**Product: five-finger robot hand, left, in metal**

**Who it is for**
- Schools, clubs and hobbyists who build small two-legged robots from our catalogue. Their arms end in a bare metal bracket and can't pick anything up.

**What it must do**
- Close four fingers and a thumb on command and open them again, in any attitude.
- Let each finger settle on an uneven object.
- Lift 0.1 kg at the tip of a straight middle finger.
- Close fully within half a second, unloaded.
- Still open fully after being held shut through a lesson.

**What it must fit**
- Forearm: four M3 screws from below on a 14 mm circle, round a 6 mm centre hole.
- Control: one spare output of the robot's controller, with a three-pin plug at 2.54 mm pitch, 5 to 6 V, 3 A at most, and position pulses of 0.5 to 2.5 ms every 20 ms.

**Limits**
- Open hand, without lead: 160 mm high from the forearm's face, 120 mm wide, 75 mm deep.
- Mass: 160 g at most, since the robot's arm must lift it.

**Rough use**
- No lasting bend from 15 N sideways on a fingertip, 15 N on the thumb's root or 30 N on the palm.
- No lasting damage when a digit is blocked at full drive.
- Dry classrooms, 10 to 35 °C.

**Business**
- 600 a year.
- Factory cost up to €60, for a catalogue price near €150. Tooling must pay back within the first year.
- We have printers, a small mill and lathe, a saw, hand presses and assembly benches. Regular suppliers do moulding, casting, sheet metal, springs, rubber, plating and anodising, and sell catalogue motors and fasteners.

**Design reasoning**

**One output for fourteen joints**

The controller spares one output, so one actuator has to work everything. Three joints in each finger and two in the thumb make fourteen. A standard hobby servo takes the given pulses, plug and voltage directly. It gives 0.98 N m at stall on 4.8 V, and I count on a third of that, 0.33 N m, for continuous work. At 6 V it can stall at 1.2 N m, which sets the strength of everything it pulls.

Rigid linkages in the fingers would fix the ratio between the joints, so a link that touched early would stop the rest of its finger. A cord adapts but only pulls, so every joint would need a return spring that the servo fights on each grip. I choose a flat nylon strip in each digit. It runs between the links' webs and their pivots, pulls the finger shut and is stiff enough to push it open. When one link meets an object, the others close further.

The strip is 4 x 0.6 mm. With friction I estimate 0.3 N m for an empty fist and 0.4 over the last two degrees. Bending stiffness goes with thickness cubed, so a 1 mm strip would want about 0.3 x 4.6 = 1.4 N m, more than the servo has.

**Drawing and pushing the strips**

A drum could use more of the servo's travel at a smaller radius and pull harder, but a strip pushed off a drum buckles unless it is cased all round. I put a crossbar on the servo instead, a U of 1.5 mm sheet that swings 60°. The strips' lever on the shaft falls from 23.5 mm open to 18 mm closed, so about 21 mm x 1.05 rad draws 22 mm. The joints are to turn 75, 80 and 70°.

The right arm sits on the servo's disc horn and carries the torque. The left one turns on a flanged ball bearing in line with the shaft, so the strips' pull doesn't hang on the servo's output alone. A flared guide below the knuckles shortens the length that must push.

A milled clamp bar holds the four strips. It stands 0.3 mm off the crossbar and bears on the strips and one heel, so the screws pinch nylon. A welded offcut backs each tail against a shoulder. Above, each strip leaves over a shoe of 7.5 mm radius.

At knuckle and middle joint a pushed strip would drop onto the spacer, about 2 mm from the pivot, and lose its leverage. A loose 1 mm pin in front of the spacer keeps it at about 4.6 mm in the knuckle and 3.8 mm in the middle joint. The strips are set 0.4 mm too long, so they press the open digits on their stops.

**A thumb from the same stroke**

The thumb has two joints and needs only 12 mm of strip. Its strip ends in an eye on a post in the crossbar's right arm, 14 mm from the shaft and near dead centre when open. The thumb closes across the index for a key pinch. It doesn't oppose the fingers, which hold things against the palm.

Its root stands 21 mm to the palm side, where the strip runs straight to the post. That line lies well outboard of the wall that holds the servo, so the pull would twist the frame. I bend the palm frame's right foot into a saddle on the servo's case, which hands the force straight back.

**Room for wrist and fingertips**

A servo in the palm would shorten the hand, but it would fill the space the fingertips close into. It goes below, lying with its 40.5 mm length from back to front. Wrist and palm then take 76 mm up to the middle knuckle, and the finger adds 26 + 18 + 16.5 = 60.5 mm.

The fingers stand 15.2 mm apart or a little more. Their joints are 14.2 mm over the low screw heads, which leaves 1 mm to pass.

**Links that need no moulds**

Die-cast links would be neat. If a tool costs €6,000, the four link shapes come to €24,000, or €40 a hand in the first year, against €60 for everything. Milling channels from bar wastes most of the metal. So the links are 5052 sheet, 1.2 mm, laser-cut and folded, with inside radii equal to the thickness. The knuckle brackets are made the same way from quarter-hard stainless, since a sideways knock on a fingertip bends them most. The ends of the webs are flared over a mandrel, so the strip runs on rounds and not on cut edges.

At each pivot a brass hexagon spacer, 6.8 mm long, spans the inner link. A step screw from each side clamps the inner cheek on it, and the outer cheek turns on the 3 mm shoulder with 0.05 mm of play. Run home, the screws can't bind the joint. Heels on the links meet the next link's ledge, the thumb base's lip or the palm frame at the open position.

The palm frame is 2 mm thick, which gives its eighteen M2 threads five turns each. The wrist bracket is 1.5 mm and takes M3 clinch nuts. A 1 mm back plate closes the palm, and a 4 mm sponge pad gives the fingers something to press against. Crossbar and back plate have short slots across their bends. Bearing, horn, screws and pins are bought.

**Putting it together**

The servo goes into the wrist bracket with its screws loose, then horn, crossbar and bearing. The palm frame follows; the case is pressed against the saddle and the servo's screws are run home. The fingers are pinned up on the bench and screwed on. Each finger's strip is welded into its eye, fed in from the tip and marked with servo and fingers open. Then its stop is welded on and clamped. Back plate, thumb and pad come last.

The servo's three-core lead crosses no joint. It is tied to the wrist bracket and leaves on the little finger's side. A worn strip comes out once its stop is cut off, but a new one needs an ultrasonic welder.

**Against the brief**

- Forearm and control: met. Four M3 clinch nuts lie on a 14 mm circle round a 6 mm hole, and the servo draws up to 2.5 A at stall, of 3 A allowed.
- Height: met, 136.5 of 160 mm. Width: met, about 99 of 120 mm with the thumb open. Depth: met, about 65 of 75 mm including the crossbar's swing.
- Mass: not shown yet. Digits 29 g, frame 45 with its stainless knuckle brackets, crossbar and its parts 18 and the servo's case 53 make about 145 g. That is over my first budget of 119 g and only 15 g under the limit, without the torque-limited servo or springs, so the final hand must be weighed.
- Settling on uneven objects: met within each finger, since one strip works all its joints. Nothing shares the pull between the fingers, so the first one that is wholly blocked holds the others back. Across the hand that is a miss. Would the buyer accept it? If not, each strip needs a spring at the crossbar, and room for it. Stretching the springs takes torque too, and the limit under "Blocked thumb" leaves little, so the two must be tried together.
- Lifting 0.1 kg: to be tested. 0.98 N x 56.3 mm = 55 N mm; over 4.6 mm that is 12 N in the strip, and at 23.5 mm 0.28 N m. The finger's weight and friction bring it to the rated 0.33 or past it, so this is a short lift. The outer joints need less pull, so they curl first. Bending the other strips comes on top. The total must be worked out; if it passes the torque limit below, the wrist bracket and the thumb's strip must be strengthened.
- Closing time: met by estimate. 60° at 300°/s is 0.2 s, and perhaps 0.3 s against the strips, under the half second.
- Opening in any attitude, and after a lesson shut: to be tested. On the shoe the strip strains 0.3/7.8 = 3.8%, past what nylon springs back from at once, so it takes some set. In a closed middle joint it turns 80° within about 6.5 mm, a radius of 5 mm at best, and strains about 6%. A badly set strip leaves the middle joints bent and must be replaced. If one lesson does that, the design needs a thinner or springier strip.
- 15 N on a fingertip: to be tested. With a knuckle bracket of 5052, my estimates of first yield, at its bend, run from 10 to 20 N, and this would be the hand's weakest spot. The low estimate fails, so the bracket is quarter-hard stainless, still 1.2 mm: it needs 193 x 15/10 = 290 MPa and has about 500. That adds some 8 g. The links and the palm frame stay 5052, so the test must show that none of them yields instead.
- 15 N on the thumb's root: met by estimate, about 85 MPa against 193 MPa yield.
- 30 N on the palm: to be tested. If both halves of the wrist bracket's foot share it, they see about 65 MPa in shear, against some 110. A push near the index loads one half more; alone, that half would see 130 MPa and yield. The shares must be worked out, and may call for thicker sheet.
- Blocked finger: missed by estimate with the servo as drawn. 1.2 N m / 18 mm = 67 N, or 28 MPa in the strip. The crossbar's slotted bend comes to an estimated 207 MPa, slightly over flat sheet's yield. The bend is work-hardened, but by how much isn't shown. The thumb's torque limit, below, would bring it under yield, which is to be tested.
- Blocked thumb: missed by estimate. If it is held from outside, the wrist bracket yields slightly at one relief the first time. That counts 95 N in the strip, at half stroke. If the thumb is held open, near dead centre, the post's lever is only about 5.5 mm and the pull is 218 N, or 91 MPa in the strip, past nylon's yield. Even 95 N is 40 MPa, close to the yield of moist nylon, so the strip may need a lower limit. There is no force limiter, and a servo left stalled can overheat. The servo must limit its own torque, above the fist's 0.4 N m but clearly below 95 N x 5.5 mm = 0.52 N m, where the bracket yields, and ease to the rated 0.33 N m when it stays stalled, as it does in every grip. Both bounds are estimates and lie close, so the limit has to be tested with a fist closed within half a second, with the thumb held open and with the 0.1 kg lift. It costs grip and a dearer servo.
- Dry classrooms: met; the pivots need no seals. 10 to 35 °C: to be tested at both ends, since nylon stiffens when cold and sets more when warm.
- Volume: served by processes without moulds, but the bench hours for 600 hands must be worked out. An ultrasonic welder must be bought, and its payback within the first year isn't shown.
- Cost: not costed. One catalogue servo, folded sheet and bought screws serve it, but the sum against €60 is due before release, with the dearer servo.

**Open points**

The model that follows has neither of these yet:
- Servo with torque limit: holds up release.
- Springs at the crossbar: release waits for the buyer's answer.

design.py (build123d, millimetres) builds the pieces and their assembly, and ends with product, the parts list, where each made piece names the folder of its shop programs. Its other words: bodies: what moves as one, the first standing still; joins: how the copies of a body hold; joints: a tree, each at 0 in the pose drawn; stops: copies that meet at the end of a range; couples: gears, screws, belts and cables; cables: drawn only; order: each copy with the way it comes from, and how far; show: about six seconds of the product at work; stands: false if it is held, hung or bolted down; mounted: what a wall, door or bench holds; part_of: the larger machine; in_place: wound, tied or threaded where it sits; yearly: how many are made in a year; spec: the ratings, loads, sizes and flows of such a product; drives: what moves each axis; tools: tool points with their payload. Part 1 of 2:

FILE: design.py
"""Five-finger sheet-metal robot hand, left. One servo swings a crossbar, and five nylon strips curl the digits.

X runs towards the thumb, Y from the back of the hand to the palm side, Z up the fingers.
A link's own origin is its lower pivot: X along the pivot, Y towards its web, Z along the link.
"""
import math

from build123d import *


# Sheet; every inside bend radius equals the thickness
COVER, THIN, THICK, TAPPED = 1, 1.2, 1.5, 2  # the first is the back plate's, and the last is for plates with M2 threads
CORNER = 0.8
BEND_SLOT = 1.5  # cut across the bends of back plate and crossbar
CLEAR = {2: 2.2, 3: 3.2}
ACROSS_BENDS = 2.4  # clearance for M2 where bends lie between the holes
PITCH = {2: 0.4, 3: 0.5}

# Pivots: two step screws clamp the inner link on its spacer, and the outer link turns on their shoulders
SPACER_LENGTH, SPACER_FLATS, SPACER_CHAMFER = 6.8, 3, 0.25
JOURNAL, JOURNAL_PLAY, SHOULDER_LENGTH, PIVOT_THREAD = 3, 0.05, 1.5, 3.5
PIVOT_HEAD, PIVOT_HEAD_HEIGHT = 3.8, 1  # low, so that neighbouring fingers pass each other in any pose
SIDE_PLAY = 0.3
NARROW = SPACER_LENGTH  # inside the inner link of a joint
WIDE = NARROW + 2 * THIN + SIDE_PLAY  # inside the outer link
SHOULDER_SEAT = NARROW / 2 + THIN

# Links
CHEEK_FRONT, CHEEK_BACK = 3, 3.6  # a cheek's edges from the pivot: on the web's side and on the open side
FINGER_BACK = 2.7  # the open side of a finger's bracket, first link and middle link
WEB_IN = CHEEK_FRONT + THIN
WEB_OUT = WEB_IN + THIN
DEEP_FRONT = 4  # the knuckle bracket is deeper, so that the strip's lever is longest at the knuckle
DEEP_IN = DEEP_FRONT + THIN
DEEP_OUT = DEEP_IN + THIN
FLARE, FLARE_END = 45, 1.25  # the ends of the webs are bent away from the strip, so that it runs on their rounds
LOW_FLARE = 30  # on the tips and the thumb, where the strip turns less
LEDGE_AT, LEDGE, LEDGE_RELIEF = 8, 0.6, THIN  # an outer link's web ends so far from the pivot in a ledge, which stops the inner link
FIRST, MIDDLE, THUMB, TIP = 26, 18, 17, 16.5
FIRST_WEB, MIDDLE_WEB, THUMB_WEB, TIP_WEB = (8.8, FIRST - LEDGE_AT), (7, 12.5), (4.8, 11.3), (LEDGE_AT, TIP)  # the flats between the flares
WINDOW = (6.2, 4)
NARROW_WINDOW = (2.1, 1.8)  # in an inner link, where it must keep clear of four bends
TIP_SLOPE, TIP_NOSE, TIP_NOTCH, TIP_SCREW = 10, -0.5, 3, 12.3
KNUCKLE_WEB = (-15.5, -6.3)
KNUCKLE_SLOPE, KNUCKLE_NOSE = -6, 1
KNUCKLE_SCREWS = (-8.4, -13.4)
SUNK_HEAD, SUNK_BELOW = 3, 0.1  # countersunk heads lie below the face, clear of the strip
COUNTERSINK = SUNK_HEAD + 2 * SUNK_BELOW

# Stops of an open digit: the first link's heels meet the palm frame, and those of the inner links meet the ledges
FIRST_HEEL = [(CHEEK_FRONT - 0.5, 4.5), (DEEP_OUT, -3), (DEEP_OUT, -5.8), (0.5, -2)]
HEEL_PAST, HEEL_FLAT, HEEL_TIP = 1.1, 2.4, 1.7  # past the start of the ledge; the length of its face and the width of its end

# It turns in the inner link, and the outer link's cheeks shut it in
KEEPER, KEEPER_LENGTH, KEEPER_HOLE, KEEPER_LUG = 1, 9, 1.2, 3.6
KNUCKLE_KEEPER, MIDDLE_KEEPER = (3.8, 0), (3, 0.3)

# Knuckles: x, z and the lean towards the thumb
FINGERS = {"little": (-27.6, 67.5, -1), "ring": (-12.4, 73, -0.5), "middle": (2.8, 76, 0), "index": (18.4, 70, 5.5)}

# Thumb: its root pivot, tipped to the palm side, leaning outwards and turned about its length
THUMB_ROOT = (39, 21.1, 75.3)  # so far to the palm side that its strip runs straight to the post
THUMB_TILT, THUMB_LEAN, THUMB_TURN = 15, 17, 15
THUMB_BACK = (17, 10)  # the open thumb lies on its stops, back past straight
BASE_WEB = (-21.5, -9)
LIP_OUT, LIP_END, LIP_TOP = 6.2, WIDE / 2, -7.2  # the lip guides the thumb's strip and stops its link
LIP_IN = LIP_OUT - THIN
LEG_END = -33
LEG_RIB = [(CHEEK_BACK, -12), (0.5, -21), (-1.5, LEG_END)]  # the far cheek runs on past both screws as the leg's rib
LEG_SCREWS = [(0.4, -25), (0.4, -29.8)]

# Back plate
FRONT = -6
BACK_LEFT, LEFT_FLARE = -33.8, 9
BACK_TOP = [(18.5, 65.5), (0, 69), (-24, 64.5)]
BACK_BOTTOM = [(-26, 42), (18.5, 42), (23, 45.5)]
LEFT_TAB, RIGHT_TAB = (45.5, 59), (46.5, 54.5)
LEFT_BEND_SLOTS, RIGHT_BEND_SLOTS = (52.5, 56.5), (48.5, 52.5)
SLOT_AT, SLOT_LENGTH, SLOT_WIDTH, SLOT_POINT = (-3.2, 52.7), 31.5, 3.8, 2.5
LEFT_TAB_LENGTH, LEFT_TAB_DROP = (20.5, 20.5), (0.5, 2.5)  # at its lower and upper edge
RIGHT_TAB_LENGTH, RIGHT_TAB_DROP = (20.2, 23.6), (1.2, -1.8)  # its end runs along the thumb's rib
LEFT_WINDOW_AT, LEFT_WINDOW = (8.3, 51.6), (11.5, 9)  # along the tab, and height
LEFT_SCREWS = [(17.2, 48.5), (17.2, 53.5)]  # along the tab, and height

# Palm frame and its sponge pad
PALM_BACK = DEEP_OUT + TAPPED
PALM_BOTTOM, PALM_SHOULDER, PALM_EDGE, PALM_CROWN = 43, 54.5, 21.5, 9.3  # the crown lies so far below the knuckles
PALM_LEFT, PALM_RIGHT = (45.5, 56.5), (47.5, PALM_SHOULDER)  # the thumb's strip passes under the right flange
SADDLE, SADDLE_LENGTH = (12.5, 18.5), 5  # its edges, and its flat on the servo's case
PALM_ARCH = [(-15.5, PALM_BOTTOM), (-15.5, 54.5), (-7, 60), (4.5, 60), (5, 54), (SADDLE[0], 51)]
PALM_KNEE = (21, PALM_RIGHT[0])
PALM_POCKET_AT, PALM_POCKET = (-24.5, 49), 7
TONGUE = [(3, -12.5), (3, -10), (6.2, -6.5), (6.2, -3.5), (3.9, -3.5), (3.9, KNUCKLE_WEB[1])]  # half of it; the flares lie between its prongs
LEFT_FLANGE, RIGHT_FLANGE, RIGHT_FLANGE_DROP = (5.8, 5.8), (5.9, 9), (3.2, -1.6)
PAD, PAD_CORNER = 4, 1.5
PAD_OUTLINE = [(-29, 55), (21, 55), (21, 63), (2.8, 70), (-12.4, 67), (-29, 59.5)]

# Strips: the lever of each finger's strip on the servo's axis is 23.5 when open and 18 when closed
STRIP_WIDTH, STRIP = 4, 0.6  # as thick as the servo can bend into a fist at about its rated torque
STRIP_AT_BAR = {"little": -24.5, "ring": -12.4, "middle": 1.9, "index": 16.4}  # each below its finger, so that none is bent on edge
TAIL_PAST, STOP_WIDTH = 1.5, 3  # an offcut is welded across each tail as its stop
STRIP_BREAK, STRIP_GAP = 5.5, 0.6  # from a pivot to where the lengths of a strip meet, and the room between them
EYE, EYE_WIDTH, EYE_ENDS, EYE_NECK = 1.5, 7, (-4.2, 3.2), 5.8
GROOVE_WIDTH = STRIP_WIDTH + 0.2

# Strip guide: holds the strips on the knuckle brackets' webs, and halves the length that must push
GUIDE_ENDS, GUIDE_BEND, GUIDE_TOP = (-29.5, 19.5), 51, 53
GUIDE_STEP = 1.5  # its top steps down under the little finger's bracket
GUIDE_SCREWS, GUIDE_EAR = [(-19.6, 56), (8.7, 56)], 5
GUIDE_GAP, GUIDE_SPACER = 2, 4

# Crossbar
BAR_WIDTH, BAR_HEIGHT, BAR_CORNER, ARM_ROOT, ARM_WAIST = 58.5, 18, 3.8, 14, 9
BAR_BEND_SLOTS, HORN_BOSS = (-4.7, 4.7), 19.5
BAR_SCREWS = [(side * x, row * z) for x, z in ((6, 5), (20.5, 6.5)) for side in (-1, 1) for row in (-1, 1)]
ARM_SLOT_AT, ARM_SLOT = 12.5, (13, 5.5)  # in the idler's arm; the driven arm carries the servo's torque and is solid

# Clamp bar: it stands off the crossbar and bears on the four strips and a heel, so that the screws pinch the strips on plain lands.
# A shoulder below each land backs the strip's stop, and a round shoe above leads the strip out
CLAMP_GAP, CLAMP_BACK, CLAMP_SPINE, CLAMP_EAR, CLAMP_CORNER = 0.3, 2.4, 5, 4.2, 1.6
CLAMP_HEEL, LAND = (23.5, 25.5), 9
POCKET_DEPTH, POCKET_CORNER = 1.4, 0.5
SHOE_RADIUS, SHOE_BACK, SHOE_TOP, SHOE_DEPTH = 7.5, 7.8, 11.5, 5.8

# The thumb's strip ends in an eye that swivels on a post in the crossbar's right arm. The post stands nearer the axis than the clamp,
# and starts near its dead centre: the thumb needs less strip than a finger, and follows the index both ways
POST_RADIUS, POST_ANGLE, POST_LUG = 14, 77, 6.5
POST, POST_NECK, POST_FLANGE, POST_LENGTH = 4, 1.7, 6, 2.5
EYE_PLAY, THUMB_EYE_WIDTH, THUMB_EYE_TOP, THUMB_LAP = 0.1, 7.2, 8, 4.5
EYE_LEAN = (10, 23)  # from upright towards the palm side, with the hand open and closed

# Standard-size hobby servo: lugs on 48 x 10, 25-tooth spline; heights from the lugs' underside
AXIS_Y, AXIS_Z = 19, 29
SERVO_LENGTH, SERVO_WIDTH, SERVO_NOSE = 40.5, 20, 10.25
SERVO_BELOW, SERVO_TOP, SERVO_BOSS, SPLINE_TOP = 27.5, 9, 12.5, 16.5
SERVO_MID = SERVO_LENGTH / 2 - SERVO_NOSE
LUG_SPAN, LUG_WIDTH, LUG, LUG_HOLE = 54, 18.5, 2.5, 4.2
LUG_COLUMNS, LUG_ROWS = (SERVO_MID - 24, SERVO_MID + 24), (-5, 5)
LUG_HOLES = [(x, y) for x in LUG_COLUMNS for y in LUG_ROWS]
SPLINE, SPLINE_ROOT, SPLINE_TEETH, SPLINE_LENGTH = 5.9, 5.3, 25, 3.5
LEAD_EXIT, GROMMET = 3.5, (1.5, 4.2, 2.6)

# Standard servo disc horn, four M3 on a 14 circle
HORN, HORN_DISC, HORN_HUB, HORN_HEIGHT = 20, 2.5, 9, 5
HORN_CIRCLE, HORN_CENTRE = 14, 7.5
HORN_HOLES = [tuple(spot.position)[:2] for spot in PolarLocations(HORN_CIRCLE / 2, 4, 45)]
ARM_IN = BAR_WIDTH / 2 - THICK
LUG_SEAT = ARM_IN - HORN_HEIGHT + SPLINE_LENGTH - SPLINE_TOP

# Idler: flanged ball bearing F683
BEARING_BORE, BEARING, BEARING_WIDTH, BEARING_FLANGE, BEARING_LIP = 3, 7, 3, 8.1, 0.8
BEARING_SEAT = BEARING + 0.03  # reamed, for retaining compound
INNER_RING, OUTER_RING = 4.3, 5.8
IDLER_BOSS = 12
BUSH, BUSH_NOSE, BUSH_STEP, BUSH_BORE = 5.6, 4.3, 0.6, 3.1
BEARING_FACE = -BAR_WIDTH / 2 - BEARING_LIP
IDLER_WALL = -25.25
BUSH_LENGTH = IDLER_WALL - BEARING_FACE - BEARING_WIDTH
SHIM, SHIM_THICK = 4.5, 0.3  # keeps the screw's head off the bearing's shield
CLINCH_HOLE = 4.2

# Wrist bracket; its foot lies beyond the crossbar's circle, and the walls' outlines are y, z
FOOT, PILOT = (21.5, 40.5), 6
WRIST_TAB, WRIST_TAB_LENGTH = (PALM_BOTTOM + 1, 54), 7
WRIST_SCREW_OUT, WRIST_SCREW_HEIGHTS = 4, (46.9, 51.1)
WALL_EDGE = PALM_BACK + 2 * THICK  # where the tabs bend off the walls
LUG_WALL_REAR = [(FOOT[1], 14.5), (52, 16.5), (56.5, 20.5), (56.5, 37.5), (52, 41.8), (22, 42.7), (13.5, WRIST_TAB[1])]
RELIEF_END, RELIEF = 13, (42.3, 45.5)  # a round-ended relief under the lug wall's tab, which runs on past the bend
LUG_WALL_FRONT = [(RELIEF_END, RELIEF[1]), (RELIEF_END, RELIEF[0]), (5.5, RELIEF[0]), (1.2, 37), (1.2, 20.5), (6, 13.8), (17, 9), (FOOT[0], 5)]
LUG_WINDOW_AT, LUG_WINDOW = (32, 10.3), (11, 8.5)
IDLER_WALL_REAR = [(FOOT[1], 5), (25, 32), (18.5, 43), (14, WRIST_TAB[1])]
IDLER_WALL_FRONT = [(WALL_EDGE, 28), (FOOT[0], 6)]
IDLER_WINDOW_AT, IDLER_WINDOW, IDLER_WINDOW_SLOPE = (26, 15.3), (20, 10), 120
SERVO_PLAY = 0.5
NUT_BAR_WIDTH, NUT_BAR_LENGTH, NUT_BAR = 5, 15, 3

# The servo's lead, and the small tie that holds it to the idler's wall
CORE = 1.3
LEAD_TIE_AT, LEAD_TIE_WIDTH, LEAD_TIE = (15.8, 36.8), 2.5, 0.9
TIE_SLOT, TIE_BRIDGE = (3, 1.5), 4.2
PLUG_WIDTH, PLUG_LENGTH, PLUG_HEIGHT, PIN_PITCH = 7.9, 14, 2.7, 2.54

# Travel in degrees. The crossbar draws 22 mm of each finger's strip, and the post 12 mm of the thumb's.
# With friction an empty fist takes 0.3 N m, and 0.4 over the last two degrees, which squeeze it shut.
SWING = 60
FINGER_CURL = {"knuckle": 75, "middle joint": 80, "end joint": 70}
THUMB_CURL = (74, 63)

# Places
KNUCKLES = {name: Pos(x, 0, z) * Rot(0, lean, 0) for name, (x, z, lean) in FINGERS.items()}
MIDDLES = {name: place * Pos(0, 0, FIRST) for name, place in KNUCKLES.items()}
TIPS = {name: place * Pos(0, 0, MIDDLE) for name, place in MIDDLES.items()}
THUMB_BASE = Pos(THUMB_ROOT) * Rot(-THUMB_TILT, 0, 0) * Rot(0, THUMB_LEAN, 0) * Rot(0, 0, 90 - THUMB_TURN)
THUMB_LINK = THUMB_BASE * Rot(THUMB_BACK[0], 0, 0)
TIPS["thumb"] = THUMB_LINK * Pos(0, 0, THUMB) * Rot(THUMB_BACK[1], 0, 0)
BAR = Pos(0, FRONT, AXIS_Z)
CLAMP = BAR * Pos(0, THICK, 0)
TO_BACK, TO_PALM, TO_LEFT, TO_RIGHT = Rot(90, 0, 0), Rot(-90, 0, 0), Rot(0, -90, 0), Rot(0, 90, 0)
POST_AT = tuple(Vector(AXIS_Y - FRONT, 0) + Vector(-POST_RADIUS, 0).rotate(Axis.Z, -POST_ANGLE))[:2]
POST_SEAT = BAR * Pos(ARM_IN, *POST_AT) * TO_LEFT
THUMB_EYE = BAR * Pos(ARM_IN - (POST_NECK - EYE) / 2, *POST_AT) * Rot(-EYE_LEAN[0], 0, 0) * Rot(0, 0, -90)
KEEPERS = [level[name] * Pos(-KEEPER_LENGTH / 2, *spot) * TO_RIGHT
           for name in FINGERS for level, spot in ((KNUCKLES, KNUCKLE_KEEPER), (MIDDLES, MIDDLE_KEEPER))]
TAILS = [CLAMP * Pos(x, 0, 0) for x in STRIP_AT_BAR.values()]
GUIDE_FACE = DEEP_OUT - GUIDE_GAP
GUIDE_SEATS = [Pos(x, DEEP_OUT, z) * TO_BACK for x, z in GUIDE_SCREWS]
LEG_HOLES = [Pos(x, -WEB_OUT, z) * TO_BACK for x, z in LEG_SCREWS]
LEG_SEATS = [THUMB_BASE * hole for hole in LEG_HOLES]
LEFT_ROOT = Pos(BACK_LEFT, FRONT + 2 * COVER, 0) * Rot(0, 0, LEFT_FLARE)
LEFT_SEATS = [LEFT_ROOT * Pos(0, *spot) * TO_LEFT for spot in LEFT_SCREWS]
LEFT_FACE, RIGHT_FACE = Plane(LEFT_SEATS[0]), Plane(LEG_SEATS[0]).offset(-THIN)  # outsides of the back plate's tabs
TAB_SEATS = LEFT_SEATS + [seat * Pos(0, 0, -THIN) for seat in LEG_SEATS]
WRIST_TAB_ROOTS = (IDLER_WALL + 2 * THICK, LUG_SEAT + THICK)
WRIST_SEATS = [Pos(root + WRIST_SCREW_OUT, PALM_BACK + THICK, z) * TO_PALM for root in WRIST_TAB_ROOTS for z in WRIST_SCREW_HEIGHTS]
KNUCKLE_SEATS = [place * Pos(0, DEEP_OUT, z) * TO_BACK for place in KNUCKLES.values() for z in KNUCKLE_SCREWS]
FRAME_THREADS = [*KNUCKLE_SEATS, *GUIDE_SEATS, *[seat * Pos(0, 0, -THICK) for seat in WRIST_SEATS], *[seat * Pos(0, 0, -COVER) for seat in TAB_SEATS]]
BAR_HOLES = [Pos(x, 0, z) * TO_BACK for x, z in BAR_SCREWS]
CLAMP_THREADS = [Pos(0, CLAMP_GAP, 0) * hole for hole in BAR_HOLES]
NUT_BAR_THREADS = [Pos(0, y, NUT_BAR / 2) for y in LUG_ROWS]
WRIST_CENTRE = ((IDLER_WALL + LUG_SEAT) / 2, sum(FOOT) / 2)
WRIST_NUTS = [Pos(WRIST_CENTRE) * Pos(x, y, THICK) for x, y in HORN_HOLES]


def on_axis(x):
    """A place on the servo's axis: Z along the shaft, X along the servo's case."""
    return Plane.YZ.offset(x).location * Pos(AXIS_Y, AXIS_Z)


def outline(plane, *runs, radius=CORNER):
    """A flat face of a sheet piece. Its free edges are runs of points with rounded corners; bends lie between the runs."""
    with BuildSketch(plane) as face:
        with BuildLine():
            for run, following in zip(runs, runs[1:] + runs[:1]):
                FilletPolyline(*run, radius=radius)
                Line(run[-1], following[0])
        make_face()
    return face.sketch


def blend(radius=CORNER):
    """Rounds the inside corners of the sketch in hand, where one shape runs into another."""
    offset(amount=radius, kind=Kind.INTERSECTION)
    offset(amount=-radius)


def bend(plane, start, end, thickness, angle=90, slots=()):
    """Adds a bend to the edge start-end of a face that lies left of it. The plane is the bend's outside, and the metal lies on the
    side that the sign of thickness gives. Slots cross it at the heights given. Returns the plane as the bend carries it round."""
    first, last = plane.from_local_coords(start), plane.from_local_coords(end)
    inward, along = plane.z_dir * thickness, (last - first).normalized()
    axis = Axis(first + inward * 2, (first - last) * thickness)
    breaks = sorted((z - first.Z) / along.Z + side * BEND_SLOT / 2 for z in slots for side in (-1, 1))
    ends = [first, *(first + along * distance for distance in breaks), last]
    for a, b in zip(ends[::2], ends[1::2]):
        revolve(Face(Wire.make_polygon([a, b, b + inward, a + inward])), axis, angle)
    origin = axis.position + (plane.origin - axis.position).rotate(axis, angle)
    return Plane(origin, plane.x_dir.rotate(axis, angle), plane.z_dir.rotate(axis, angle))


def flange_root(side, front, thickness, heights):
    """x and z of the ends of the bend that leads from an upright plate, its face at y = front, into the plane side."""
    normal, radius = side.z_dir, 2 * thickness
    ends = [Vector(-(radius + normal.dot(Vector(0, front + radius, z) - side.origin)) / normal.X, z) for z in heights]
    return ends if normal.X > 0 else ends[::-1]


def flange(side, front, thickness, heights, lengths, drops=(0, 0), slots=()):
    """Adds that bend and its flange, whose lower and upper edges have the lengths and fall by the drops."""
    plate = Plane.XZ.offset(-front)
    start, end = flange_root(side, front, thickness, heights)
    carried = bend(plate, start, end, -thickness, side.z_dir.get_angle(plate.z_dir), slots)
    out = (end - start).cross(Vector(0, 0, 1)).normalized()
    edges = list(zip(lengths, drops))[::1 if start.Y < end.Y else -1]
    corners = [point + out * length - Vector(0, drop) for point, (length, drop) in zip((start, end), edges)]
    extrude(outline(carried, [start, *corners, end], radius=2), thickness, dir=-carried.z_dir)


def flare(face, z, way, left, right, angle):
    """Adds the flare at the end z of a web whose strip side lies at y = face. way is 1 at an upper end and -1 at a lower one."""
    start, end = ((right, z), (left, z))[::way]
    carried = bend(Plane.XZ.offset(-face), start, end, -THIN, angle)
    extrude(carried * Pos((left + right) / 2, z + way * FLARE_END / 2) * Face.make_rect(right - left, FLARE_END), THIN, dir=-carried.z_dir)


def ledge(z, way, angle):
    """Adds the end of an outer link's web: it runs on past the bends, widens to the ledge and is flared."""
    with BuildSketch(Plane.XZ.offset(-WEB_OUT)) as face:
        with Locations((0, z - way * (LEDGE + LEDGE_RELIEF / 2))):
            Rectangle(WIDE - 2 * THIN, LEDGE_RELIEF)
        with Locations((0, z - way * LEDGE / 2)):
            Rectangle(WIDE, LEDGE)
    extrude(face.sketch, THIN)
    flare(WEB_IN, z, way, -WIDE / 2, WIDE / 2, angle)


def heel(way, pivot=0, back=0, face=WEB_IN, stop=LEDGE_AT):
    """The corners of a heel at the upper (1) or lower (-1) end of an inner link.
    Its face meets the next link's ledge when the joint is bent back so far."""
    end = stop + HEEL_PAST
    corners = [(CHEEK_FRONT - 0.5, 0), (face, end - HEEL_FLAT), (face, end), (face - HEEL_TIP, end), (0, 1.5)]
    return [Vector(y, way * z).rotate(Axis.Z, way * back) + Vector(0, pivot) for y, z in corners]


def cheek(length, back=CHEEK_BACK, heels=(), lug=None):
    """A cheek with two round ends, the heels that stand out past its pivots, and a lug at a keeper."""
    with BuildSketch() as face:
        with Locations(((CHEEK_FRONT - back) / 2, length / 2)):
            SlotCenterToCenter(length, CHEEK_FRONT + back, rotation=90)
        for corners in heels:
            add(outline(Plane.XY, corners))
        if lug:
            with Locations(lug):
                Circle(KEEPER_LUG / 2)
        blend()
    return face.sketch


def ear(length, nose=None, back=CHEEK_BACK, front=CHEEK_FRONT, lug=None):
    """A cheek that is round at its pivot and square at its far end, or sloped to a nose."""
    slope = [(-back, length)] if nose is None else nose
    crown = ((front - back) / 2, -math.copysign(front + back, length) / 2)
    with BuildSketch() as face:
        with BuildLine():
            FilletPolyline((-back, 0), *slope, (front, length), radius=CORNER)
            Line((front, length), (front, 0))
            ThreePointArc((front, 0), crown, (-back, 0))
        make_face()
        if lug:
            with Locations(lug):
                Circle(KEEPER_LUG / 2)
        blend()
    return face.sketch


def channel(inside, web, sides, pivots, flares, angle=FLARE, depth=WEB_OUT, keeper=None):
    """Adds a link's web, its flares, its two bends, its right and left cheek and their holes. The pivots of an outer link are reamed in line."""
    half, (low, high) = inside / 2 - THIN, web
    back = Plane.XZ.offset(-depth)
    extrude(back * Pos(0, (low + high) / 2) * Face.make_rect(2 * half, high - low), THIN)
    for way in flares:
        flare(depth - THIN, web[way > 0], way, -half, half, angle)
    bend(back, (half, low), (half, high), THIN)
    bend(back, (-half, high), (-half, low), THIN)
    for x, side in zip((inside / 2, -inside / 2 - THIN), sides):
        extrude(Plane.YZ.offset(x) * side, THIN, dir=(1, 0, 0))
    with Locations(*[Pos(0, 0, z) * TO_RIGHT for z in pivots]):
        Hole((JOURNAL if inside == WIDE else CLEAR[2]) / 2)
    if keeper:
        with Locations(Pos(0, *keeper) * TO_RIGHT):
            Hole(KEEPER_HOLE / 2)


def window(size, web):
    """The window in the middle of a web."""
    with BuildSketch(Plane.XZ.offset(-WEB_OUT)) as face:
        with Locations((0, sum(web) / 2)):
            SlotOverall(*size, rotation=90)
    return face.sketch


def make_first_link():
    """Its heels and the lugs at its upper pivot cover the ends of the keepers."""
    low, high = FIRST_WEB
    side = cheek(FIRST, FINGER_BACK, [FIRST_HEEL], (CHEEK_FRONT - KEEPER, FIRST))
    with BuildPart() as link:
        channel(WIDE, (low, high - LEDGE - LEDGE_RELIEF), (side, side), (0, FIRST), flares=[-1])
        ledge(high, 1, FLARE)
        extrude(window(WINDOW, FIRST_WEB), THIN, mode=Mode.SUBTRACT)
    return link.part


def make_middle_link():
    side = cheek(MIDDLE, FINGER_BACK, [heel(-1), heel(1, MIDDLE)], MIDDLE_KEEPER)
    with BuildPart() as link:
        channel(NARROW, MIDDLE_WEB, (side, side), (0, MIDDLE), flares=[-1, 1], keeper=MIDDLE_KEEPER)
        extrude(window(NARROW_WINDOW, MIDDLE_WEB), THIN, mode=Mode.SUBTRACT)
    return link.part


def make_thumb_link():
    """Both cheeks stop the tip, and the far one stops on the base's lip."""
    upper, lower = heel(1, THUMB, THUMB_BACK[1]), heel(-1, 0, THUMB_BACK[0], LIP_IN, -LIP_TOP)
    sides = (cheek(THUMB, heels=[upper, lower]), cheek(THUMB, heels=[upper]))
    with BuildPart() as link:
        channel(NARROW, THUMB_WEB, sides, (0, THUMB), flares=[-1, 1], angle=LOW_FLARE)
        extrude(window(NARROW_WINDOW, THUMB_WEB), THIN, mode=Mode.SUBTRACT)
    return link.part


def make_fingertip():
    low, high = TIP_WEB
    side = ear(TIP, [(-CHEEK_BACK, TIP_SLOPE), (TIP_NOSE, TIP)])
    with BuildPart() as tip:
        channel(WIDE, (low + LEDGE + LEDGE_RELIEF, high), (side, side), (0,), flares=[])
        ledge(low, -1, LOW_FLARE)
        with BuildSketch(Plane.XZ.offset(-WEB_OUT)):
            with Locations((0, TIP)):
                Circle(TIP_NOTCH / 2)
            with Locations((0, TIP_SCREW)):
                Circle(CLEAR[2] / 2)
        extrude(amount=THIN, mode=Mode.SUBTRACT)
    return tip.part


def make_knuckle_bracket():
    low = KNUCKLE_WEB[0]
    side = ear(low, [(-FINGER_BACK, KNUCKLE_SLOPE), (KNUCKLE_NOSE, low)], FINGER_BACK, DEEP_FRONT, KNUCKLE_KEEPER)
    with BuildPart() as bracket:
        channel(NARROW, KNUCKLE_WEB, (side, side), (0,), flares=[1], depth=DEEP_OUT, keeper=KNUCKLE_KEEPER)
        with Locations(*[Pos(0, DEEP_IN, z) * TO_BACK for z in KNUCKLE_SCREWS]):
            CounterSinkHole(CLEAR[2] / 2, COUNTERSINK / 2, THIN, 90)
    return bracket.part


def make_thumb_base():
    """A channel with its web outside. Web and far cheek run on as the leg, and the near cheek folds in as the lip."""
    half, (low, high) = WIDE / 2 - THIN, BASE_WEB
    web, near, far = Plane.XZ.offset(WEB_OUT), Plane.YZ.offset(-WIDE / 2 - THIN), Plane.YZ.offset(WIDE / 2)
    fold, top = LIP_OUT - 2 * THIN, LIP_TOP - LEDGE_RELIEF
    with BuildPart() as base:
        with BuildSketch(web) as leg:
            Polygon((-half, high), (-half, LEG_END), (half, LEG_END), (half, high), align=None)
            fillet(leg.vertices().sort_by_distance((-half, LEG_END, 0))[0], 2.5)
        extrude(amount=-THIN)
        bend(web, (half, LEG_END), (half, high), -THIN)
        bend(web, (-half, high), (-half, low), -THIN)
        for plane, side in ((far, ear(LEG_END, [(-y, z) for y, z in LEG_RIB])), (near, ear(low))):
            extrude(plane * side.mirror(Plane.YZ), THIN, dir=(1, 0, 0))
        with BuildSketch(near):
            with Locations((0, low)):
                Rectangle(fold, top - low, align=Align.MIN)
        extrude(amount=THIN)
        bend(near, (fold, low), (fold, top), THIN)
        with BuildSketch(Plane.XZ.offset(-LIP_OUT)) as lip:
            Polygon((-half, LIP_TOP), (-half, low), (LIP_END, low), (LIP_END, LIP_TOP), align=None)
            fillet(lip.vertices().sort_by_distance((LIP_END, low, 0))[0], 2.5)
        extrude(amount=THIN)
        flare(LIP_IN, LIP_TOP, 1, -half, LIP_END, LOW_FLARE)
        with Locations(TO_RIGHT):
            Hole(JOURNAL / 2)
        with Locations(*LEG_HOLES):
            CounterSinkHole(CLEAR[2] / 2, COUNTERSINK / 2, THIN, 90)
    return base.part


def make_back_plate():
    face = Plane.XZ.offset(-FRONT)
    left, right = flange_root(LEFT_FACE, FRONT, COVER, LEFT_TAB), flange_root(RIGHT_FACE, FRONT, COVER, RIGHT_TAB)
    with BuildPart() as plate:
        extrude(outline(face, [right[1], *BACK_TOP, left[0]], [left[1], *BACK_BOTTOM, right[0]], radius=3), COVER, dir=(0, 1, 0))
        with BuildSketch(face) as slot:
            x, z = SLOT_LENGTH / 2, SLOT_WIDTH / 2
            with Locations(SLOT_AT):
                Polygon((x, 0), (x - SLOT_POINT, z), (SLOT_POINT - x, z), (-x, 0), (SLOT_POINT - x, -z), (x - SLOT_POINT, -z))
            fillet(slot.vertices(), CORNER)
        extrude(amount=-COVER, mode=Mode.SUBTRACT)
        flange(LEFT_FACE, FRONT, COVER, LEFT_TAB, LEFT_TAB_LENGTH, LEFT_TAB_DROP, LEFT_BEND_SLOTS)
        flange(RIGHT_FACE, FRONT, COVER, RIGHT_TAB, RIGHT_TAB_LENGTH, RIGHT_TAB_DROP, RIGHT_BEND_SLOTS)
        with Locations(*TAB_SEATS):
            Hole(ACROSS_BENDS / 2, 2 * COVER)
        with BuildSketch(LEFT_ROOT * Pos(0, *LEFT_WINDOW_AT) * TO_LEFT):
            SlotOverall(*LEFT_WINDOW, rotation=90)
        extrude(amount=-COVER, mode=Mode.SUBTRACT)
    return plate.part


def make_palm_frame():
    """An arch that carries the knuckle brackets on four tongues, and the back plate and the thumb on its flanges.
    Its right foot is bent into a saddle, which lies on the servo's case and takes the pull of the thumb's strip off the wrist bracket.
    The first link's heels stop on a tongue's two prongs."""
    face, left_side, right_side = Plane.XZ.offset(-DEEP_OUT), LEFT_FACE.offset(-COVER), RIGHT_FACE.offset(-COVER)
    left, right = flange_root(left_side, DEEP_OUT, TAPPED, PALM_LEFT), flange_root(right_side, DEEP_OUT, TAPPED, PALM_RIGHT)
    crown = [(x, z - PALM_CROWN) for x, z, _ in reversed(FINGERS.values())]
    tongue = outline(Plane.XY, [*TONGUE, *[(-x, z) for x, z in reversed(TONGUE)]], radius=0.5)
    seat = Plane.XY.offset(AXIS_Z + SERVO_WIDTH / 2)
    foot = [(x, seat.origin.Z + 2 * TAPPED) for x in SADDLE]
    (inner, outer), start = SADDLE, DEEP_OUT + 2 * TAPPED
    end = start + SADDLE_LENGTH
    with BuildPart() as frame:
        with BuildSketch(face):
            add(outline(Plane.XY, [right[1], (PALM_EDGE, PALM_SHOULDER), (PALM_EDGE, crown[0][1]), *crown[1:], left[0]],
                        [left[1], (-22, PALM_BOTTOM), *PALM_ARCH, foot[0]], [foot[1], PALM_KNEE, right[0]], radius=1.5))
            with Locations(*[Pos(x, z) * Rot(0, 0, -lean) for x, z, lean in FINGERS.values()]):
                add(tongue)
            blend()
            with Locations(PALM_POCKET_AT):
                Circle(PALM_POCKET / 2, mode=Mode.SUBTRACT)
        extrude(amount=-TAPPED)
        flange(left_side, DEEP_OUT, TAPPED, PALM_LEFT, LEFT_FLANGE)
        flange(right_side, DEEP_OUT, TAPPED, PALM_RIGHT, RIGHT_FLANGE, RIGHT_FLANGE_DROP)
        bend(face, *foot, -TAPPED)
        extrude(outline(seat, [(inner, start), (inner, end), (outer, end), (outer, start)], radius=1.5), TAPPED, dir=(0, 0, 1))
        with Locations(*FRAME_THREADS):
            Hole(2 / 2, TAPPED + 1)  # tapped M2
    return frame.part


def make_palm_pad():
    """Self-adhesive sponge rubber, against which the fingers press what they hold."""
    with BuildPart() as pad:
        with BuildSketch(Plane.XZ.offset(-PALM_BACK)) as face:
            Polygon(*PAD_OUTLINE, align=None)
            fillet(face.vertices(), PAD_CORNER)
        extrude(amount=-PAD)
    return pad.part


def make_strip_guide():
    """A rail across the four finger strips, which run over the outside of its flared edge."""
    face, (left, right) = Plane.XZ.offset(-GUIDE_FACE), GUIDE_ENDS
    with BuildPart() as guide:
        with BuildSketch(face):
            with Locations((left, GUIDE_BEND)):
                Rectangle(right - left, GUIDE_TOP - GUIDE_BEND, align=Align.MIN)
            with Locations((GUIDE_SCREWS[0][0] - GUIDE_EAR / 2, GUIDE_TOP - GUIDE_STEP)):
                Rectangle(right - left, GUIDE_STEP, align=(Align.MAX, Align.MIN), mode=Mode.SUBTRACT)
            for x, z in GUIDE_SCREWS:
                with Locations((x, z)):
                    Rectangle(GUIDE_EAR, z - GUIDE_TOP, align=(Align.CENTER, Align.MAX))
                    Circle(GUIDE_EAR / 2)
                    Circle(CLEAR[2] / 2, mode=Mode.SUBTRACT)
        extrude(amount=THIN)
        lip = bend(face, (left, GUIDE_BEND), (right, GUIDE_BEND), THIN, FLARE)
        end = GUIDE_BEND - FLARE_END
        extrude(outline(lip, [(left, GUIDE_BEND), (left, end), (right, end), (right, GUIDE_BEND)]), THIN, dir=lip.z_dir)
    return guide.part


def make_wrist_bracket():
    """A U: its foot is the wrist flange, one wall holds the servo and the other the idler."""
    (front, rear), (low, high) = FOOT, WRIST_TAB
    left, right, root = IDLER_WALL + 2 * THICK, LUG_SEAT - 2 * THICK, 2 * THICK
    walls = (Plane.YZ.offset(IDLER_WALL), Plane.YZ.offset(LUG_SEAT - THICK))
    shapes = ((IDLER_WALL_REAR, IDLER_WALL_FRONT, low), (LUG_WALL_REAR, LUG_WALL_FRONT, RELIEF[1]))
    with BuildPart() as bracket:
        with BuildSketch():
            with Locations(WRIST_CENTRE):
                Rectangle(right - left, rear - front)
                Circle(PILOT / 2, mode=Mode.SUBTRACT)
                with Locations(*HORN_HOLES):  # mates with a standard servo U-bracket, whose four M3 screws go into clinch nuts
                    Circle(CLINCH_HOLE / 2, mode=Mode.SUBTRACT)
        extrude(amount=THICK)
        bend(Plane.XY, (right, front), (right, rear), THICK)
        bend(Plane.XY, (left, rear), (left, front), THICK)
        for wall, (back_edge, front_edge, start), x in zip(walls, shapes, WRIST_TAB_ROOTS):
            extrude(outline(wall, [(rear, root), *back_edge, (WALL_EDGE, high)], [(WALL_EDGE, start), *front_edge, (front, root)], radius=1.5), THICK, dir=(1, 0, 0))
            bend(wall, (WALL_EDGE, high), (WALL_EDGE, start), THICK)
            end = x + WRIST_TAB_LENGTH
            extrude(outline(Plane.XZ.offset(-PALM_BACK), [(x, low), (end, low), (end, high), (x, high)], radius=1.5), THICK, dir=(0, 1, 0))
        with Locations(*WRIST_SEATS):
            Hole(ACROSS_BENDS / 2, THICK)
        with BuildSketch(Plane(on_axis(LUG_SEAT))):
            with Locations((SERVO_MID, 0)):
                RectangleRounded(SERVO_LENGTH + SERVO_PLAY, SERVO_WIDTH + SERVO_PLAY, 1.4)
            with Locations((-SERVO_NOSE, 0)):  # lets the lead's grommet through
                RectangleRounded(2 * GROMMET[0] + SERVO_PLAY, GROMMET[1] + SERVO_PLAY, CORNER)
            with Locations(*LUG_HOLES):
                Circle(CLEAR[3] / 2)
            with Locations((LUG_WINDOW_AT[0] - AXIS_Y, LUG_WINDOW_AT[1] - AXIS_Z)):
                SlotOverall(*LUG_WINDOW)
        extrude(amount=-THICK, mode=Mode.SUBTRACT)
        with BuildSketch(walls[0]):
            with Locations((AXIS_Y, AXIS_Z)):
                Circle(CLINCH_HOLE / 2)
            with Locations(IDLER_WINDOW_AT):
                SlotOverall(*IDLER_WINDOW, rotation=IDLER_WINDOW_SLOPE)
            with Locations(LEAD_TIE_AT):
                with GridLocations(1, TIE_BRIDGE + TIE_SLOT[1], 1, 2):
                    RectangleRounded(*TIE_SLOT, 0.3)
        extrude(amount=THICK, mode=Mode.SUBTRACT)
    return bracket.part


def make_crossbar():
    """The U-bracket that the servo swings. Its origin is the middle of its outer face."""
    x, z, root, waist = ARM_IN - THICK, BAR_HEIGHT / 2, ARM_ROOT / 2, ARM_WAIST / 2
    edge = [(x, root), (x - BAR_CORNER, z), (BAR_CORNER - x, z), (-x, root)]
    start, reach = 2 * THICK, AXIS_Y - FRONT
    with BuildPart() as bar:
        extrude(outline(Plane.XZ, edge, [(-a, -b) for a, b in edge]), THICK, dir=(0, 1, 0))
        with Locations(*BAR_HOLES):
            Hole(CLEAR[2] / 2)
        bend(Plane.XZ, (x, -root), (x, root), -THICK, slots=BAR_BEND_SLOTS)
        bend(Plane.XZ, (-x, root), (-x, -root), -THICK, slots=BAR_BEND_SLOTS)
        for side, boss, hole, driven in ((ARM_IN, HORN_BOSS, HORN_CENTRE, True), (-BAR_WIDTH / 2, IDLER_BOSS, BEARING_SEAT, False)):
            with BuildSketch(Plane.YZ.offset(side)):
                Polygon((start, -root), (reach - boss / 4, -waist), (reach - boss / 4, waist), (start, root), align=None)
                with Locations((reach, 0)):
                    Circle(boss / 2)
                if driven:
                    SlotCenterPoint((Vector(reach, 0) + Vector(POST_AT)) / 2, POST_AT, POST_LUG)
                    with Locations(POST_AT):
                        Circle(CLEAR[2] / 2, mode=Mode.SUBTRACT)
                    with Locations(*[(reach + a, b) for a, b in HORN_HOLES]):  # mates with a standard servo horn
                        Circle(CLEAR[3] / 2, mode=Mode.SUBTRACT)
                else:
                    with Locations((ARM_SLOT_AT, 0)):
                        SlotOverall(*ARM_SLOT, mode=Mode.SUBTRACT)
                with Locations((reach, 0)):
                    Circle(hole / 2, mode=Mode.SUBTRACT)
            extrude(amount=THICK)
    return bar.part


def clamp_outline():
    """A spine with a heel at its right end, and for each strip a lobe that takes its land, its shoe and the nearest two screws, in x and z."""
    spine, half, groove = CLAMP_SPINE / 2, CLAMP_EAR / 2, GROOVE_WIDTH / 2
    lower, upper = [], []
    for strip_x, (x, z) in zip(STRIP_AT_BAR.values(), sorted(screw for screw in BAR_SCREWS if screw[1] > 0)):
        lower += [(strip_x - groove, -spine, CLAMP_CORNER), (strip_x - groove, -LAND / 2 - 0.5, 0.5), (x - 1, -z - half, 2),
                  (x + half, -z - half, 2), (x + half, -spine, CLAMP_CORNER)]
        upper += [(strip_x - groove, spine, CLAMP_CORNER), (strip_x - groove, SHOE_TOP, 0.3), (strip_x + groove, SHOE_TOP, 0.3),
                  (strip_x + groove, z + half, CLAMP_CORNER), (x + half, z + half, 2), (x + half, spine, CLAMP_CORNER)]
    corners = [*lower[1:], (CLAMP_HEEL[1], -spine, CORNER), (CLAMP_HEEL[1], spine, CORNER), *upper[:0:-1]]
    with BuildSketch() as face:
        Polygon(*[corner[:2] for corner in corners], align=None)
        for x, z, radius in corners:
            fillet(face.vertices().sort_by_distance((x, z, 0))[0], radius)
    return face.sketch


def make_clamp_bar():
    """Its origin is the middle of the crossbar's inner face, on which only its heel seats."""
    seat, flanks = Plane.XZ, [Plane.YZ.offset(x + GROOVE_WIDTH / 2) for x in STRIP_AT_BAR.values()]
    with BuildPart() as bar:
        with BuildSketch(seat):
            add(clamp_outline())
        extrude(amount=-CLAMP_BACK)
        with BuildSketch(seat):  # the shoes stand out at the back
            with Locations(*[(x, SHOE_BACK) for x in STRIP_AT_BAR.values()]):
                Rectangle(GROOVE_WIDTH, SHOE_TOP, align=(Align.CENTER, Align.MIN))
            add(clamp_outline(), mode=Mode.INTERSECT)
        extrude(amount=-SHOE_DEPTH)
        with BuildSketch(seat):  # the gap that the screws can take up
            with Locations((CLAMP_HEEL[0], 0)):
                Rectangle(BAR_WIDTH, 2 * SHOE_TOP, align=(Align.MAX, Align.CENTER))
        extrude(amount=-CLAMP_GAP, mode=Mode.SUBTRACT)
        with BuildSketch(*flanks):  # a groove for each strip, whose floor is the land
            Rectangle(STRIP, 2 * SHOE_TOP, align=(Align.MIN, Align.CENTER))
        extrude(amount=-GROOVE_WIDTH, mode=Mode.SUBTRACT)
        with BuildSketch(*flanks):  # the round of its shoe
            with Locations((0, LAND / 2)):
                Rectangle(SHOE_DEPTH, SHOE_RADIUS, align=Align.MIN)
            with Locations((STRIP + SHOE_RADIUS, LAND / 2)):
                Circle(SHOE_RADIUS, mode=Mode.SUBTRACT)
        extrude(amount=-GROOVE_WIDTH, mode=Mode.SUBTRACT)
        with BuildSketch(seat):  # the pocket for its stop
            with Locations(*[(x + GROOVE_WIDTH / 2, -LAND / 2) for x in STRIP_AT_BAR.values()]):
                RectangleRounded(GROOVE_WIDTH + 2 * POCKET_CORNER, LAND, POCKET_CORNER, align=Align.MAX)
        extrude(amount=-POCKET_DEPTH, mode=Mode.SUBTRACT)
        with Locations(*CLAMP_THREADS):
            Hole(2 / 2, CLAMP_BACK)  # tapped M2
    return bar.part


def make_post():
    """Its neck is longer than the thumb's eye is thick, so that the eye swivels."""
    with BuildPart() as post:
        with BuildSketch():
            Circle(POST / 2)
        extrude(amount=POST_NECK)
        with BuildSketch(Plane.XY.offset(POST_NECK)):
            Circle(POST_FLANGE / 2)
        extrude(amount=POST_LENGTH - POST_NECK)
        Hole(2 / 2)  # tapped M2
    return post.part


def tie_eye_outline():
    (low, high), x = EYE_ENDS, EYE_WIDTH / 2
    with BuildSketch() as face:
        Polygon((EYE_NECK / 2, low), (x, low + 3), (x, high), (-x, high), (-x, low + 3), (-EYE_NECK / 2, low), align=None)
        fillet(face.vertices().group_by(Axis.Y)[-1], 1.5)
    return face.sketch


def make_tie_eye():
    """The head of a strip, which is welded into its groove. Its origin lies on the fingertip's web, under the screw."""
    with BuildPart() as eye:
        with BuildSketch(Plane.XZ):
            add(tie_eye_outline())
        extrude(amount=EYE)
        Box(GROOVE_WIDTH, 2 * STRIP, 2 * EYE_WIDTH, mode=Mode.SUBTRACT)
        with Locations(TO_PALM):
            Hole(CLEAR[2] / 2)
    return eye.part


def thumb_eye_outline():
    x = THUMB_EYE_WIDTH / 2
    with BuildSketch() as face:
        with BuildLine():
            FilletPolyline((x, 0), (x, 1), (EYE_NECK / 2, x), (EYE_NECK / 2, THUMB_EYE_TOP),
                           (-EYE_NECK / 2, THUMB_EYE_TOP), (-EYE_NECK / 2, x), (-x, 1), (-x, 0), radius=1.2)
            ThreePointArc((-x, 0), (0, -x), (x, 0))
        make_face()
    return face.sketch


def make_thumb_eye():
    """The eye at the lower end of the thumb's strip. Its origin is the centre of its hole."""
    with BuildPart() as eye:
        with BuildSketch(Plane.XZ):
            add(thumb_eye_outline())
            Circle((POST + EYE_PLAY) / 2, mode=Mode.SUBTRACT)
        extrude(amount=EYE)
        with BuildSketch(Plane.XZ.offset(EYE)):
            with Locations((0, THUMB_EYE_TOP)):
                RectangleRounded(GROOVE_WIDTH, 2 * THUMB_LAP + 2, 1.1)
        extrude(amount=-STRIP, mode=Mode.SUBTRACT)
    return eye.part


def make_spacer():
    """Spans a pivot, between the cheeks of its inner link."""
    corner, end = SPACER_FLATS / math.sqrt(3), SPACER_LENGTH / 2
    face = corner - SPACER_CHAMFER
    with BuildPart() as spacer:
        with BuildSketch():
            RegularPolygon(SPACER_FLATS / 2, 6, major_radius=False)
        extrude(amount=end, both=True)
        with BuildSketch(Plane.XZ):
            Polygon((0, -end), (face, -end), (face + 1, 1 - end), (face + 1, end - 1), (face, end), (0, end), align=None)
        revolve(axis=Axis.Z, mode=Mode.INTERSECT)
        Hole(2 / 2)  # tapped M2
    return spacer.part


def make_idler_bush():
    """Holds the bearing's inner ring off the wrist bracket."""
    with BuildPart() as bush:
        with BuildSketch():
            Circle(BUSH / 2)
        extrude(amount=BUSH_LENGTH - BUSH_STEP)
        with BuildSketch():
            Circle(BUSH_NOSE / 2)
        extrude(amount=BUSH_LENGTH)
        Hole(BUSH_BORE / 2)
    return bush.part


def make_nut_bar():
    """Takes the two screws of one servo lug, where a spanner has no room."""
    with BuildPart() as bar:
        Box(NUT_BAR_WIDTH, NUT_BAR_LENGTH, NUT_BAR)
        with Locations(*NUT_BAR_THREADS):
            Hole(3 / 2)  # tapped M3
    return bar.part


# Bought parts
def spline(play=0):
    with BuildSketch() as teeth:
        step = 180 / SPLINE_TEETH
        Polygon(*[Vector(((SPLINE, SPLINE_ROOT)[k % 2] + play) / 2, 0).rotate(Axis.Z, k * step) for k in range(2 * SPLINE_TEETH)], align=None)
    return teeth.sketch

def make_servo_case():
    """Three mouldings drawn together by four long screws, with the motor, gears, potentiometer and board inside."""
    with BuildPart() as case:
        with BuildSketch(Plane.XY.offset(-SERVO_BELOW)):
            with Locations((SERVO_MID, 0)):
                RectangleRounded(SERVO_LENGTH, SERVO_WIDTH, 1.2)
        extrude(amount=SERVO_BELOW + SERVO_TOP)
        chamfer(case.faces().sort_by(Axis.Z)[-1].edges(), 0.8)
        with BuildSketch():
            with Locations((SERVO_MID, 0)):
                RectangleRounded(LUG_SPAN, LUG_WIDTH, 1.5)
            with Locations(*LUG_HOLES):
                Circle(LUG_HOLE / 2, mode=Mode.SUBTRACT)
        extrude(amount=LUG)
        with BuildSketch(Plane.XZ):  # ribs on the lugs
            with Locations((SERVO_MID, LUG)):
                Trapezoid(LUG_SPAN - 1, 2, 18, align=(Align.CENTER, Align.MIN))
        extrude(amount=0.7, both=True)
        with BuildSketch(Plane.XY.offset(SERVO_TOP)):  # room for the gears
            with Locations((6, 0)):
                SlotCenterToCenter(12, 14)
        extrude(amount=1.5)
        with BuildSketch(Plane.XY.offset(SERVO_TOP)):
            Circle(6)
        extrude(amount=SERVO_BOSS - SERVO_TOP)
        with Locations((0, 0, SERVO_BOSS)):
            Cylinder(SPLINE / 2 + 0.05, 6, align=(Align.CENTER, Align.CENTER, Align.MAX), mode=Mode.SUBTRACT)
        with BuildSketch(Plane.XY.offset(-2.5), Plane.XY.offset(6 - SERVO_BELOW)):  # seams
            with Locations((SERVO_MID, 0)):
                Rectangle(SERVO_LENGTH + 1, SERVO_WIDTH + 1)
                RectangleRounded(SERVO_LENGTH - 0.5, SERVO_WIDTH - 0.5, 1, mode=Mode.SUBTRACT)
        extrude(amount=0.3, mode=Mode.SUBTRACT)
        with BuildSketch(Plane.XY.offset(-SERVO_BELOW)):  # sunk heads of the case screws
            with Locations((SERVO_MID, 0)):
                with GridLocations(SERVO_LENGTH - 5, SERVO_WIDTH - 5, 2, 2):
                    Circle(1.9)
                    Circle(1.6, mode=Mode.SUBTRACT)
                    Rectangle(2, 0.4)
                    Rectangle(0.4, 2)
        extrude(amount=0.8, mode=Mode.SUBTRACT)
        with Locations((-SERVO_NOSE, 0, LEAD_EXIT - SERVO_BELOW)):
            Box(*GROMMET, align=(Align.MAX, Align.CENTER, Align.CENTER))
    return case.part


def make_servo_output():
    with BuildPart() as output:
        with BuildSketch(Plane.XY.offset(SERVO_BOSS - 5.95)):
            Circle(SPLINE / 2)
        extrude(amount=SPLINE_TOP - SPLINE_LENGTH - SERVO_BOSS + 5.95)
        extrude(Plane.XY.offset(SPLINE_TOP) * spline(), SPLINE_LENGTH, dir=(0, 0, -1))
        with Locations((0, 0, SPLINE_TOP)):
            Hole(3 / 2, 6)
    return output.part


def make_horn():
    with BuildPart() as horn:
        with BuildSketch():
            Circle(HORN / 2)
            with Locations(*HORN_HOLES):
                Circle(3 / 2, mode=Mode.SUBTRACT)
        extrude(amount=-HORN_DISC)
        with BuildSketch():
            Circle(HORN_HUB / 2)
        extrude(amount=-HORN_HEIGHT)
        extrude(Plane.XY.offset(-HORN_HEIGHT) * spline(0.02), SPLINE_LENGTH, dir=(0, 0, 1), mode=Mode.SUBTRACT)
        Hole(CLEAR[3] / 2)
    return horn.part


def make_inner_ring():
    with BuildPart() as ring:
        Cylinder(INNER_RING / 2, BEARING_WIDTH, align=(Align.CENTER, Align.CENTER, Align.MIN))
        Hole(BEARING_BORE / 2)
    return ring.part


def make_outer_ring():
    shield, race = 0.3, INNER_RING / 2 + 0.03
    with BuildPart() as ring:
        with BuildSketch(Plane.XZ):
            Polygon((OUTER_RING / 2, 0), (BEARING_FLANGE / 2, 0), (BEARING_FLANGE / 2, BEARING_LIP), (BEARING / 2, BEARING_LIP),
                    (BEARING / 2, BEARING_WIDTH), (OUTER_RING / 2, BEARING_WIDTH), (OUTER_RING / 2, BEARING_WIDTH - shield),
                    (race, BEARING_WIDTH - shield), (race, shield), (OUTER_RING / 2, shield), align=None)
        revolve(axis=Axis.Z)
    return ring.part


def make_tie_length(path, starts=0, ends=0, pivot=0):
    """The strip along a path of y and z. It starts so far from the pivot at its origin, and ends so far past the one at that height."""
    with BuildSketch() as beyond:
        with Locations((0, pivot)):
            Rectangle(2 * DEEP_OUT, 2 * DEEP_OUT, align=(Align.CENTER, Align.MIN))
            Circle(ends or STRIP, mode=Mode.SUBTRACT)
    with BuildPart() as strip:
        with BuildSketch(Plane.YZ):
            Polygon(*path, *[(y - STRIP, z) for y, z in reversed(path)], align=None)
            if starts:
                Circle(starts + STRIP_GAP, mode=Mode.SUBTRACT)
            if ends:
                add(beyond.sketch, mode=Mode.SUBTRACT)
        extrude(amount=STRIP_WIDTH / 2, both=True)
    return strip.part


def make_tie_head():
    """The upper end of a strip, pierced through its eye after welding, in the fingertip's coordinates."""
    with BuildPart() as head:
        add(make_tie_length([(WEB_IN, 0), (WEB_IN, TIP_SCREW + EYE_ENDS[1])], STRIP_BREAK))
        with Locations(Pos(0, WEB_IN, TIP_SCREW) * TO_PALM):
            Hole(CLEAR[2] / 2)
    return head.part


def make_tie_end(lower):
    """The length of a finger's strip that lies in the clamp, and its trimmed tail."""
    with BuildPart() as end:
        with Locations((0, 0, lower)):
            Box(STRIP_WIDTH, STRIP, LAND / 2 - lower, align=(Align.CENTER, Align.MIN, Align.MIN))
    return end.part


def make_tie_stop():
    """An offcut that lies across the tail, against the clamp bar's shoulder."""
    with BuildPart() as stop:
        with Locations((0, STRIP, -LAND / 2)):
            Box(STOP_WIDTH, STRIP, STRIP_WIDTH, align=(Align.CENTER, Align.MIN, Align.MAX))
    return stop.part


def make_keeper():
    with BuildPart() as pin:
        Cylinder(KEEPER / 2, KEEPER_LENGTH, align=(Align.CENTER, Align.CENTER, Align.MIN))
        chamfer(pin.edges().filter_by(GeomType.CIRCLE), KEEPER / 10)
    return pin.part


def make_lead_tie():
    """A small cable tie round the lead and the bridge between two slots."""
    across = THICK + CORE
    with BuildPart() as tie:
        with BuildSketch(Plane.XZ):
            with Locations((across / 2, 0)):
                RectangleRounded(across + 2 * LEAD_TIE, TIE_BRIDGE + 2 * LEAD_TIE, LEAD_TIE)
                Rectangle(across, TIE_BRIDGE, mode=Mode.SUBTRACT)
        extrude(amount=LEAD_TIE_WIDTH / 2, both=True)
        Box(2.5, 4, 3.5, align=(Align.MAX, Align.CENTER, Align.MIN))
    return tie.part


def make_plug():
    """Three-pin servo plug at 2.54 pitch, keyed by two bevels."""
    with BuildPart() as plug:
        Box(PLUG_WIDTH, PLUG_LENGTH, PLUG_HEIGHT, align=(Align.CENTER, Align.MAX, Align.MIN))
        chamfer(plug.edges().filter_by(Axis.Y).group_by(Axis.Z)[-1], 0.6)
        with BuildSketch(Plane.XZ.offset(PLUG_LENGTH)):
            with Locations((0, PLUG_HEIGHT / 2)):
                with GridLocations(PIN_PITCH, 1, 3, 1):
                    Rectangle(1, 1)
        extrude(amount=-6, mode=Mode.SUBTRACT)
    return plug.part


def shank(d, length):
    lead = 0.12 * d
    with BuildSketch(Plane.XZ) as section:
        Polygon((0, 0), (0, -length), (d / 2 - lead, -length), (d / 2, lead - length), (d / 2, 0), align=None)
    return section.sketch


def cross_recess(top, across, depth):
    with BuildSketch(Plane.XZ, Plane.YZ) as slots:
        with Locations((0, top)):
            Trapezoid(across, depth, 60, rotation=180, align=(Align.CENTER, Align.MIN))
    return slots.sketch


def make_pan_screw(length):
    d, across, height = 2, 3.5, 1.3
    with BuildPart() as screw:
        Cylinder(across / 2, height, align=(Align.CENTER, Align.CENTER, Align.MIN))
        fillet(screw.edges().sort_by(Axis.Z)[-1], 0.6 * height)
        revolve(shank(d, length), Axis.Z)
        extrude(cross_recess(height, 2.1, 0.9), 0.22, both=True, mode=Mode.SUBTRACT)
    return screw.part


def make_sunk_screw(length):
    d = 2
    with BuildPart() as screw:
        Cone(d / 2, SUNK_HEAD / 2, (SUNK_HEAD - d) / 2, align=(Align.CENTER, Align.CENTER, Align.MAX))
        revolve(shank(d, length), Axis.Z)
        extrude(cross_recess(0, 1.9, 0.8), 0.2, both=True, mode=Mode.SUBTRACT)
    return screw.part


def make_button_screw(length):
    d, across, crown, rim, height, key = 3, 5.7, 2.6, 0.25, 1.65, 2
    with BuildPart() as screw:
        with BuildSketch(Plane.XZ):
            with BuildLine():
                Polyline((crown / 2, height), (0, height), (0, 0), (across / 2, 0), (across / 2, rim))
                RadiusArc((across / 2, rim), (crown / 2, height), -d)
            make_face()
        revolve(axis=Axis.Z)
        revolve(shank(d, length), Axis.Z)
        with BuildSketch(Plane.XY.offset(height)):
            RegularPolygon(key / 2, 6, major_radius=False)
        extrude(amount=-1.1, mode=Mode.SUBTRACT)
    return screw.part


def make_pivot_screw():
    """A step screw. Its origin is the face of its shoulder."""
    top = SHOULDER_LENGTH + PIVOT_HEAD_HEIGHT
    with BuildPart() as screw:
        with Locations((0, 0, SHOULDER_LENGTH)):
            Cylinder(PIVOT_HEAD / 2, PIVOT_HEAD_HEIGHT, align=(Align.CENTER, Align.CENTER, Align.MIN))
        fillet(screw.edges().sort_by(Axis.Z)[-1], 0.75 * PIVOT_HEAD_HEIGHT)
        Cylinder((JOURNAL - JOURNAL_PLAY) / 2, SHOULDER_LENGTH, align=(Align.CENTER, Align.CENTER, Align.MIN))
        revolve(shank(2, PIVOT_THREAD), Axis.Z)
        extrude(cross_recess(top, 2.1, 0.9), 0.22, both=True, mode=Mode.SUBTRACT)
    return screw.part


def make_nut():
    d, flats, height, edge = 2, 4, 1.6, 0.25
    with BuildPart() as nut:
        with BuildSketch():
            RegularPolygon(flats / 2, 6, major_radius=False)
        extrude(amount=height)
        with BuildSketch(Plane.XZ):
            face, corner = flats / 2, flats / math.sqrt(3)
            Polygon((d / 2, 0), (face, 0), (corner + 0.05, edge), (corner + 0.05, height - edge), (face, height), (d / 2, height), align=None)
        revolve(axis=Axis.Z, mode=Mode.INTERSECT)
    return nut.part


def make_guide_spacer():
    with BuildPart() as spacer:
        Cylinder(GUIDE_SPACER / 2, GUIDE_GAP, align=(Align.CENTER, Align.CENTER, Align.MIN))
        Hole(CLEAR[2] / 2)
    return spacer.part


def make_shim():
    with BuildPart() as shim:
        Cylinder(SHIM / 2, SHIM_THICK, align=(Align.CENTER, Align.CENTER, Align.MIN))
        Hole(BUSH_BORE / 2)
    return shim.part


def make_clinch_nut():
    with BuildPart() as nut:
        Cylinder(6.3 / 2, 1.5, align=(Align.CENTER, Align.CENTER, Align.MIN))
        Cylinder(CLINCH_HOLE / 2, 0.9, align=(Align.CENTER, Align.CENTER, Align.MAX))
        Hole(3 / 2)
    return nut.part


# Pivots, finger by finger from the knuckle out, then the thumb's two
PIVOTS = [level[name] for name in FINGERS for level in (KNUCKLES, MIDDLES, TIPS)] + [THUMB_LINK, THUMB_LINK * Pos(0, 0, THUMB)]
PLUG = Pos(-104, 40, 0)

if __name__ == "__main__":
    first_link, middle_link, fingertip, knuckle_bracket = make_first_link(), make_middle_link(), make_fingertip(), make_knuckle_bracket()
    spacer, tie_eye, tie_head, tie_end = make_spacer(), make_tie_eye(), make_tie_head(), make_tie_end(-BAR_HEIGHT / 2 - TAIL_PAST)
    upper_strip = make_tie_length([(WEB_IN, 0), (WEB_IN, MIDDLE + STRIP_BREAK)], STRIP_BREAK, STRIP_BREAK, MIDDLE)
    over_keeper = [(KNUCKLE_KEEPER[0] + KEEPER / 2 + STRIP + 0.05, 0), (WEB_IN, STRIP_BREAK)]
    lower_strip = make_tie_length([*over_keeper, (WEB_IN, FIRST + STRIP_BREAK)], STRIP_BREAK, STRIP_BREAK, FIRST)
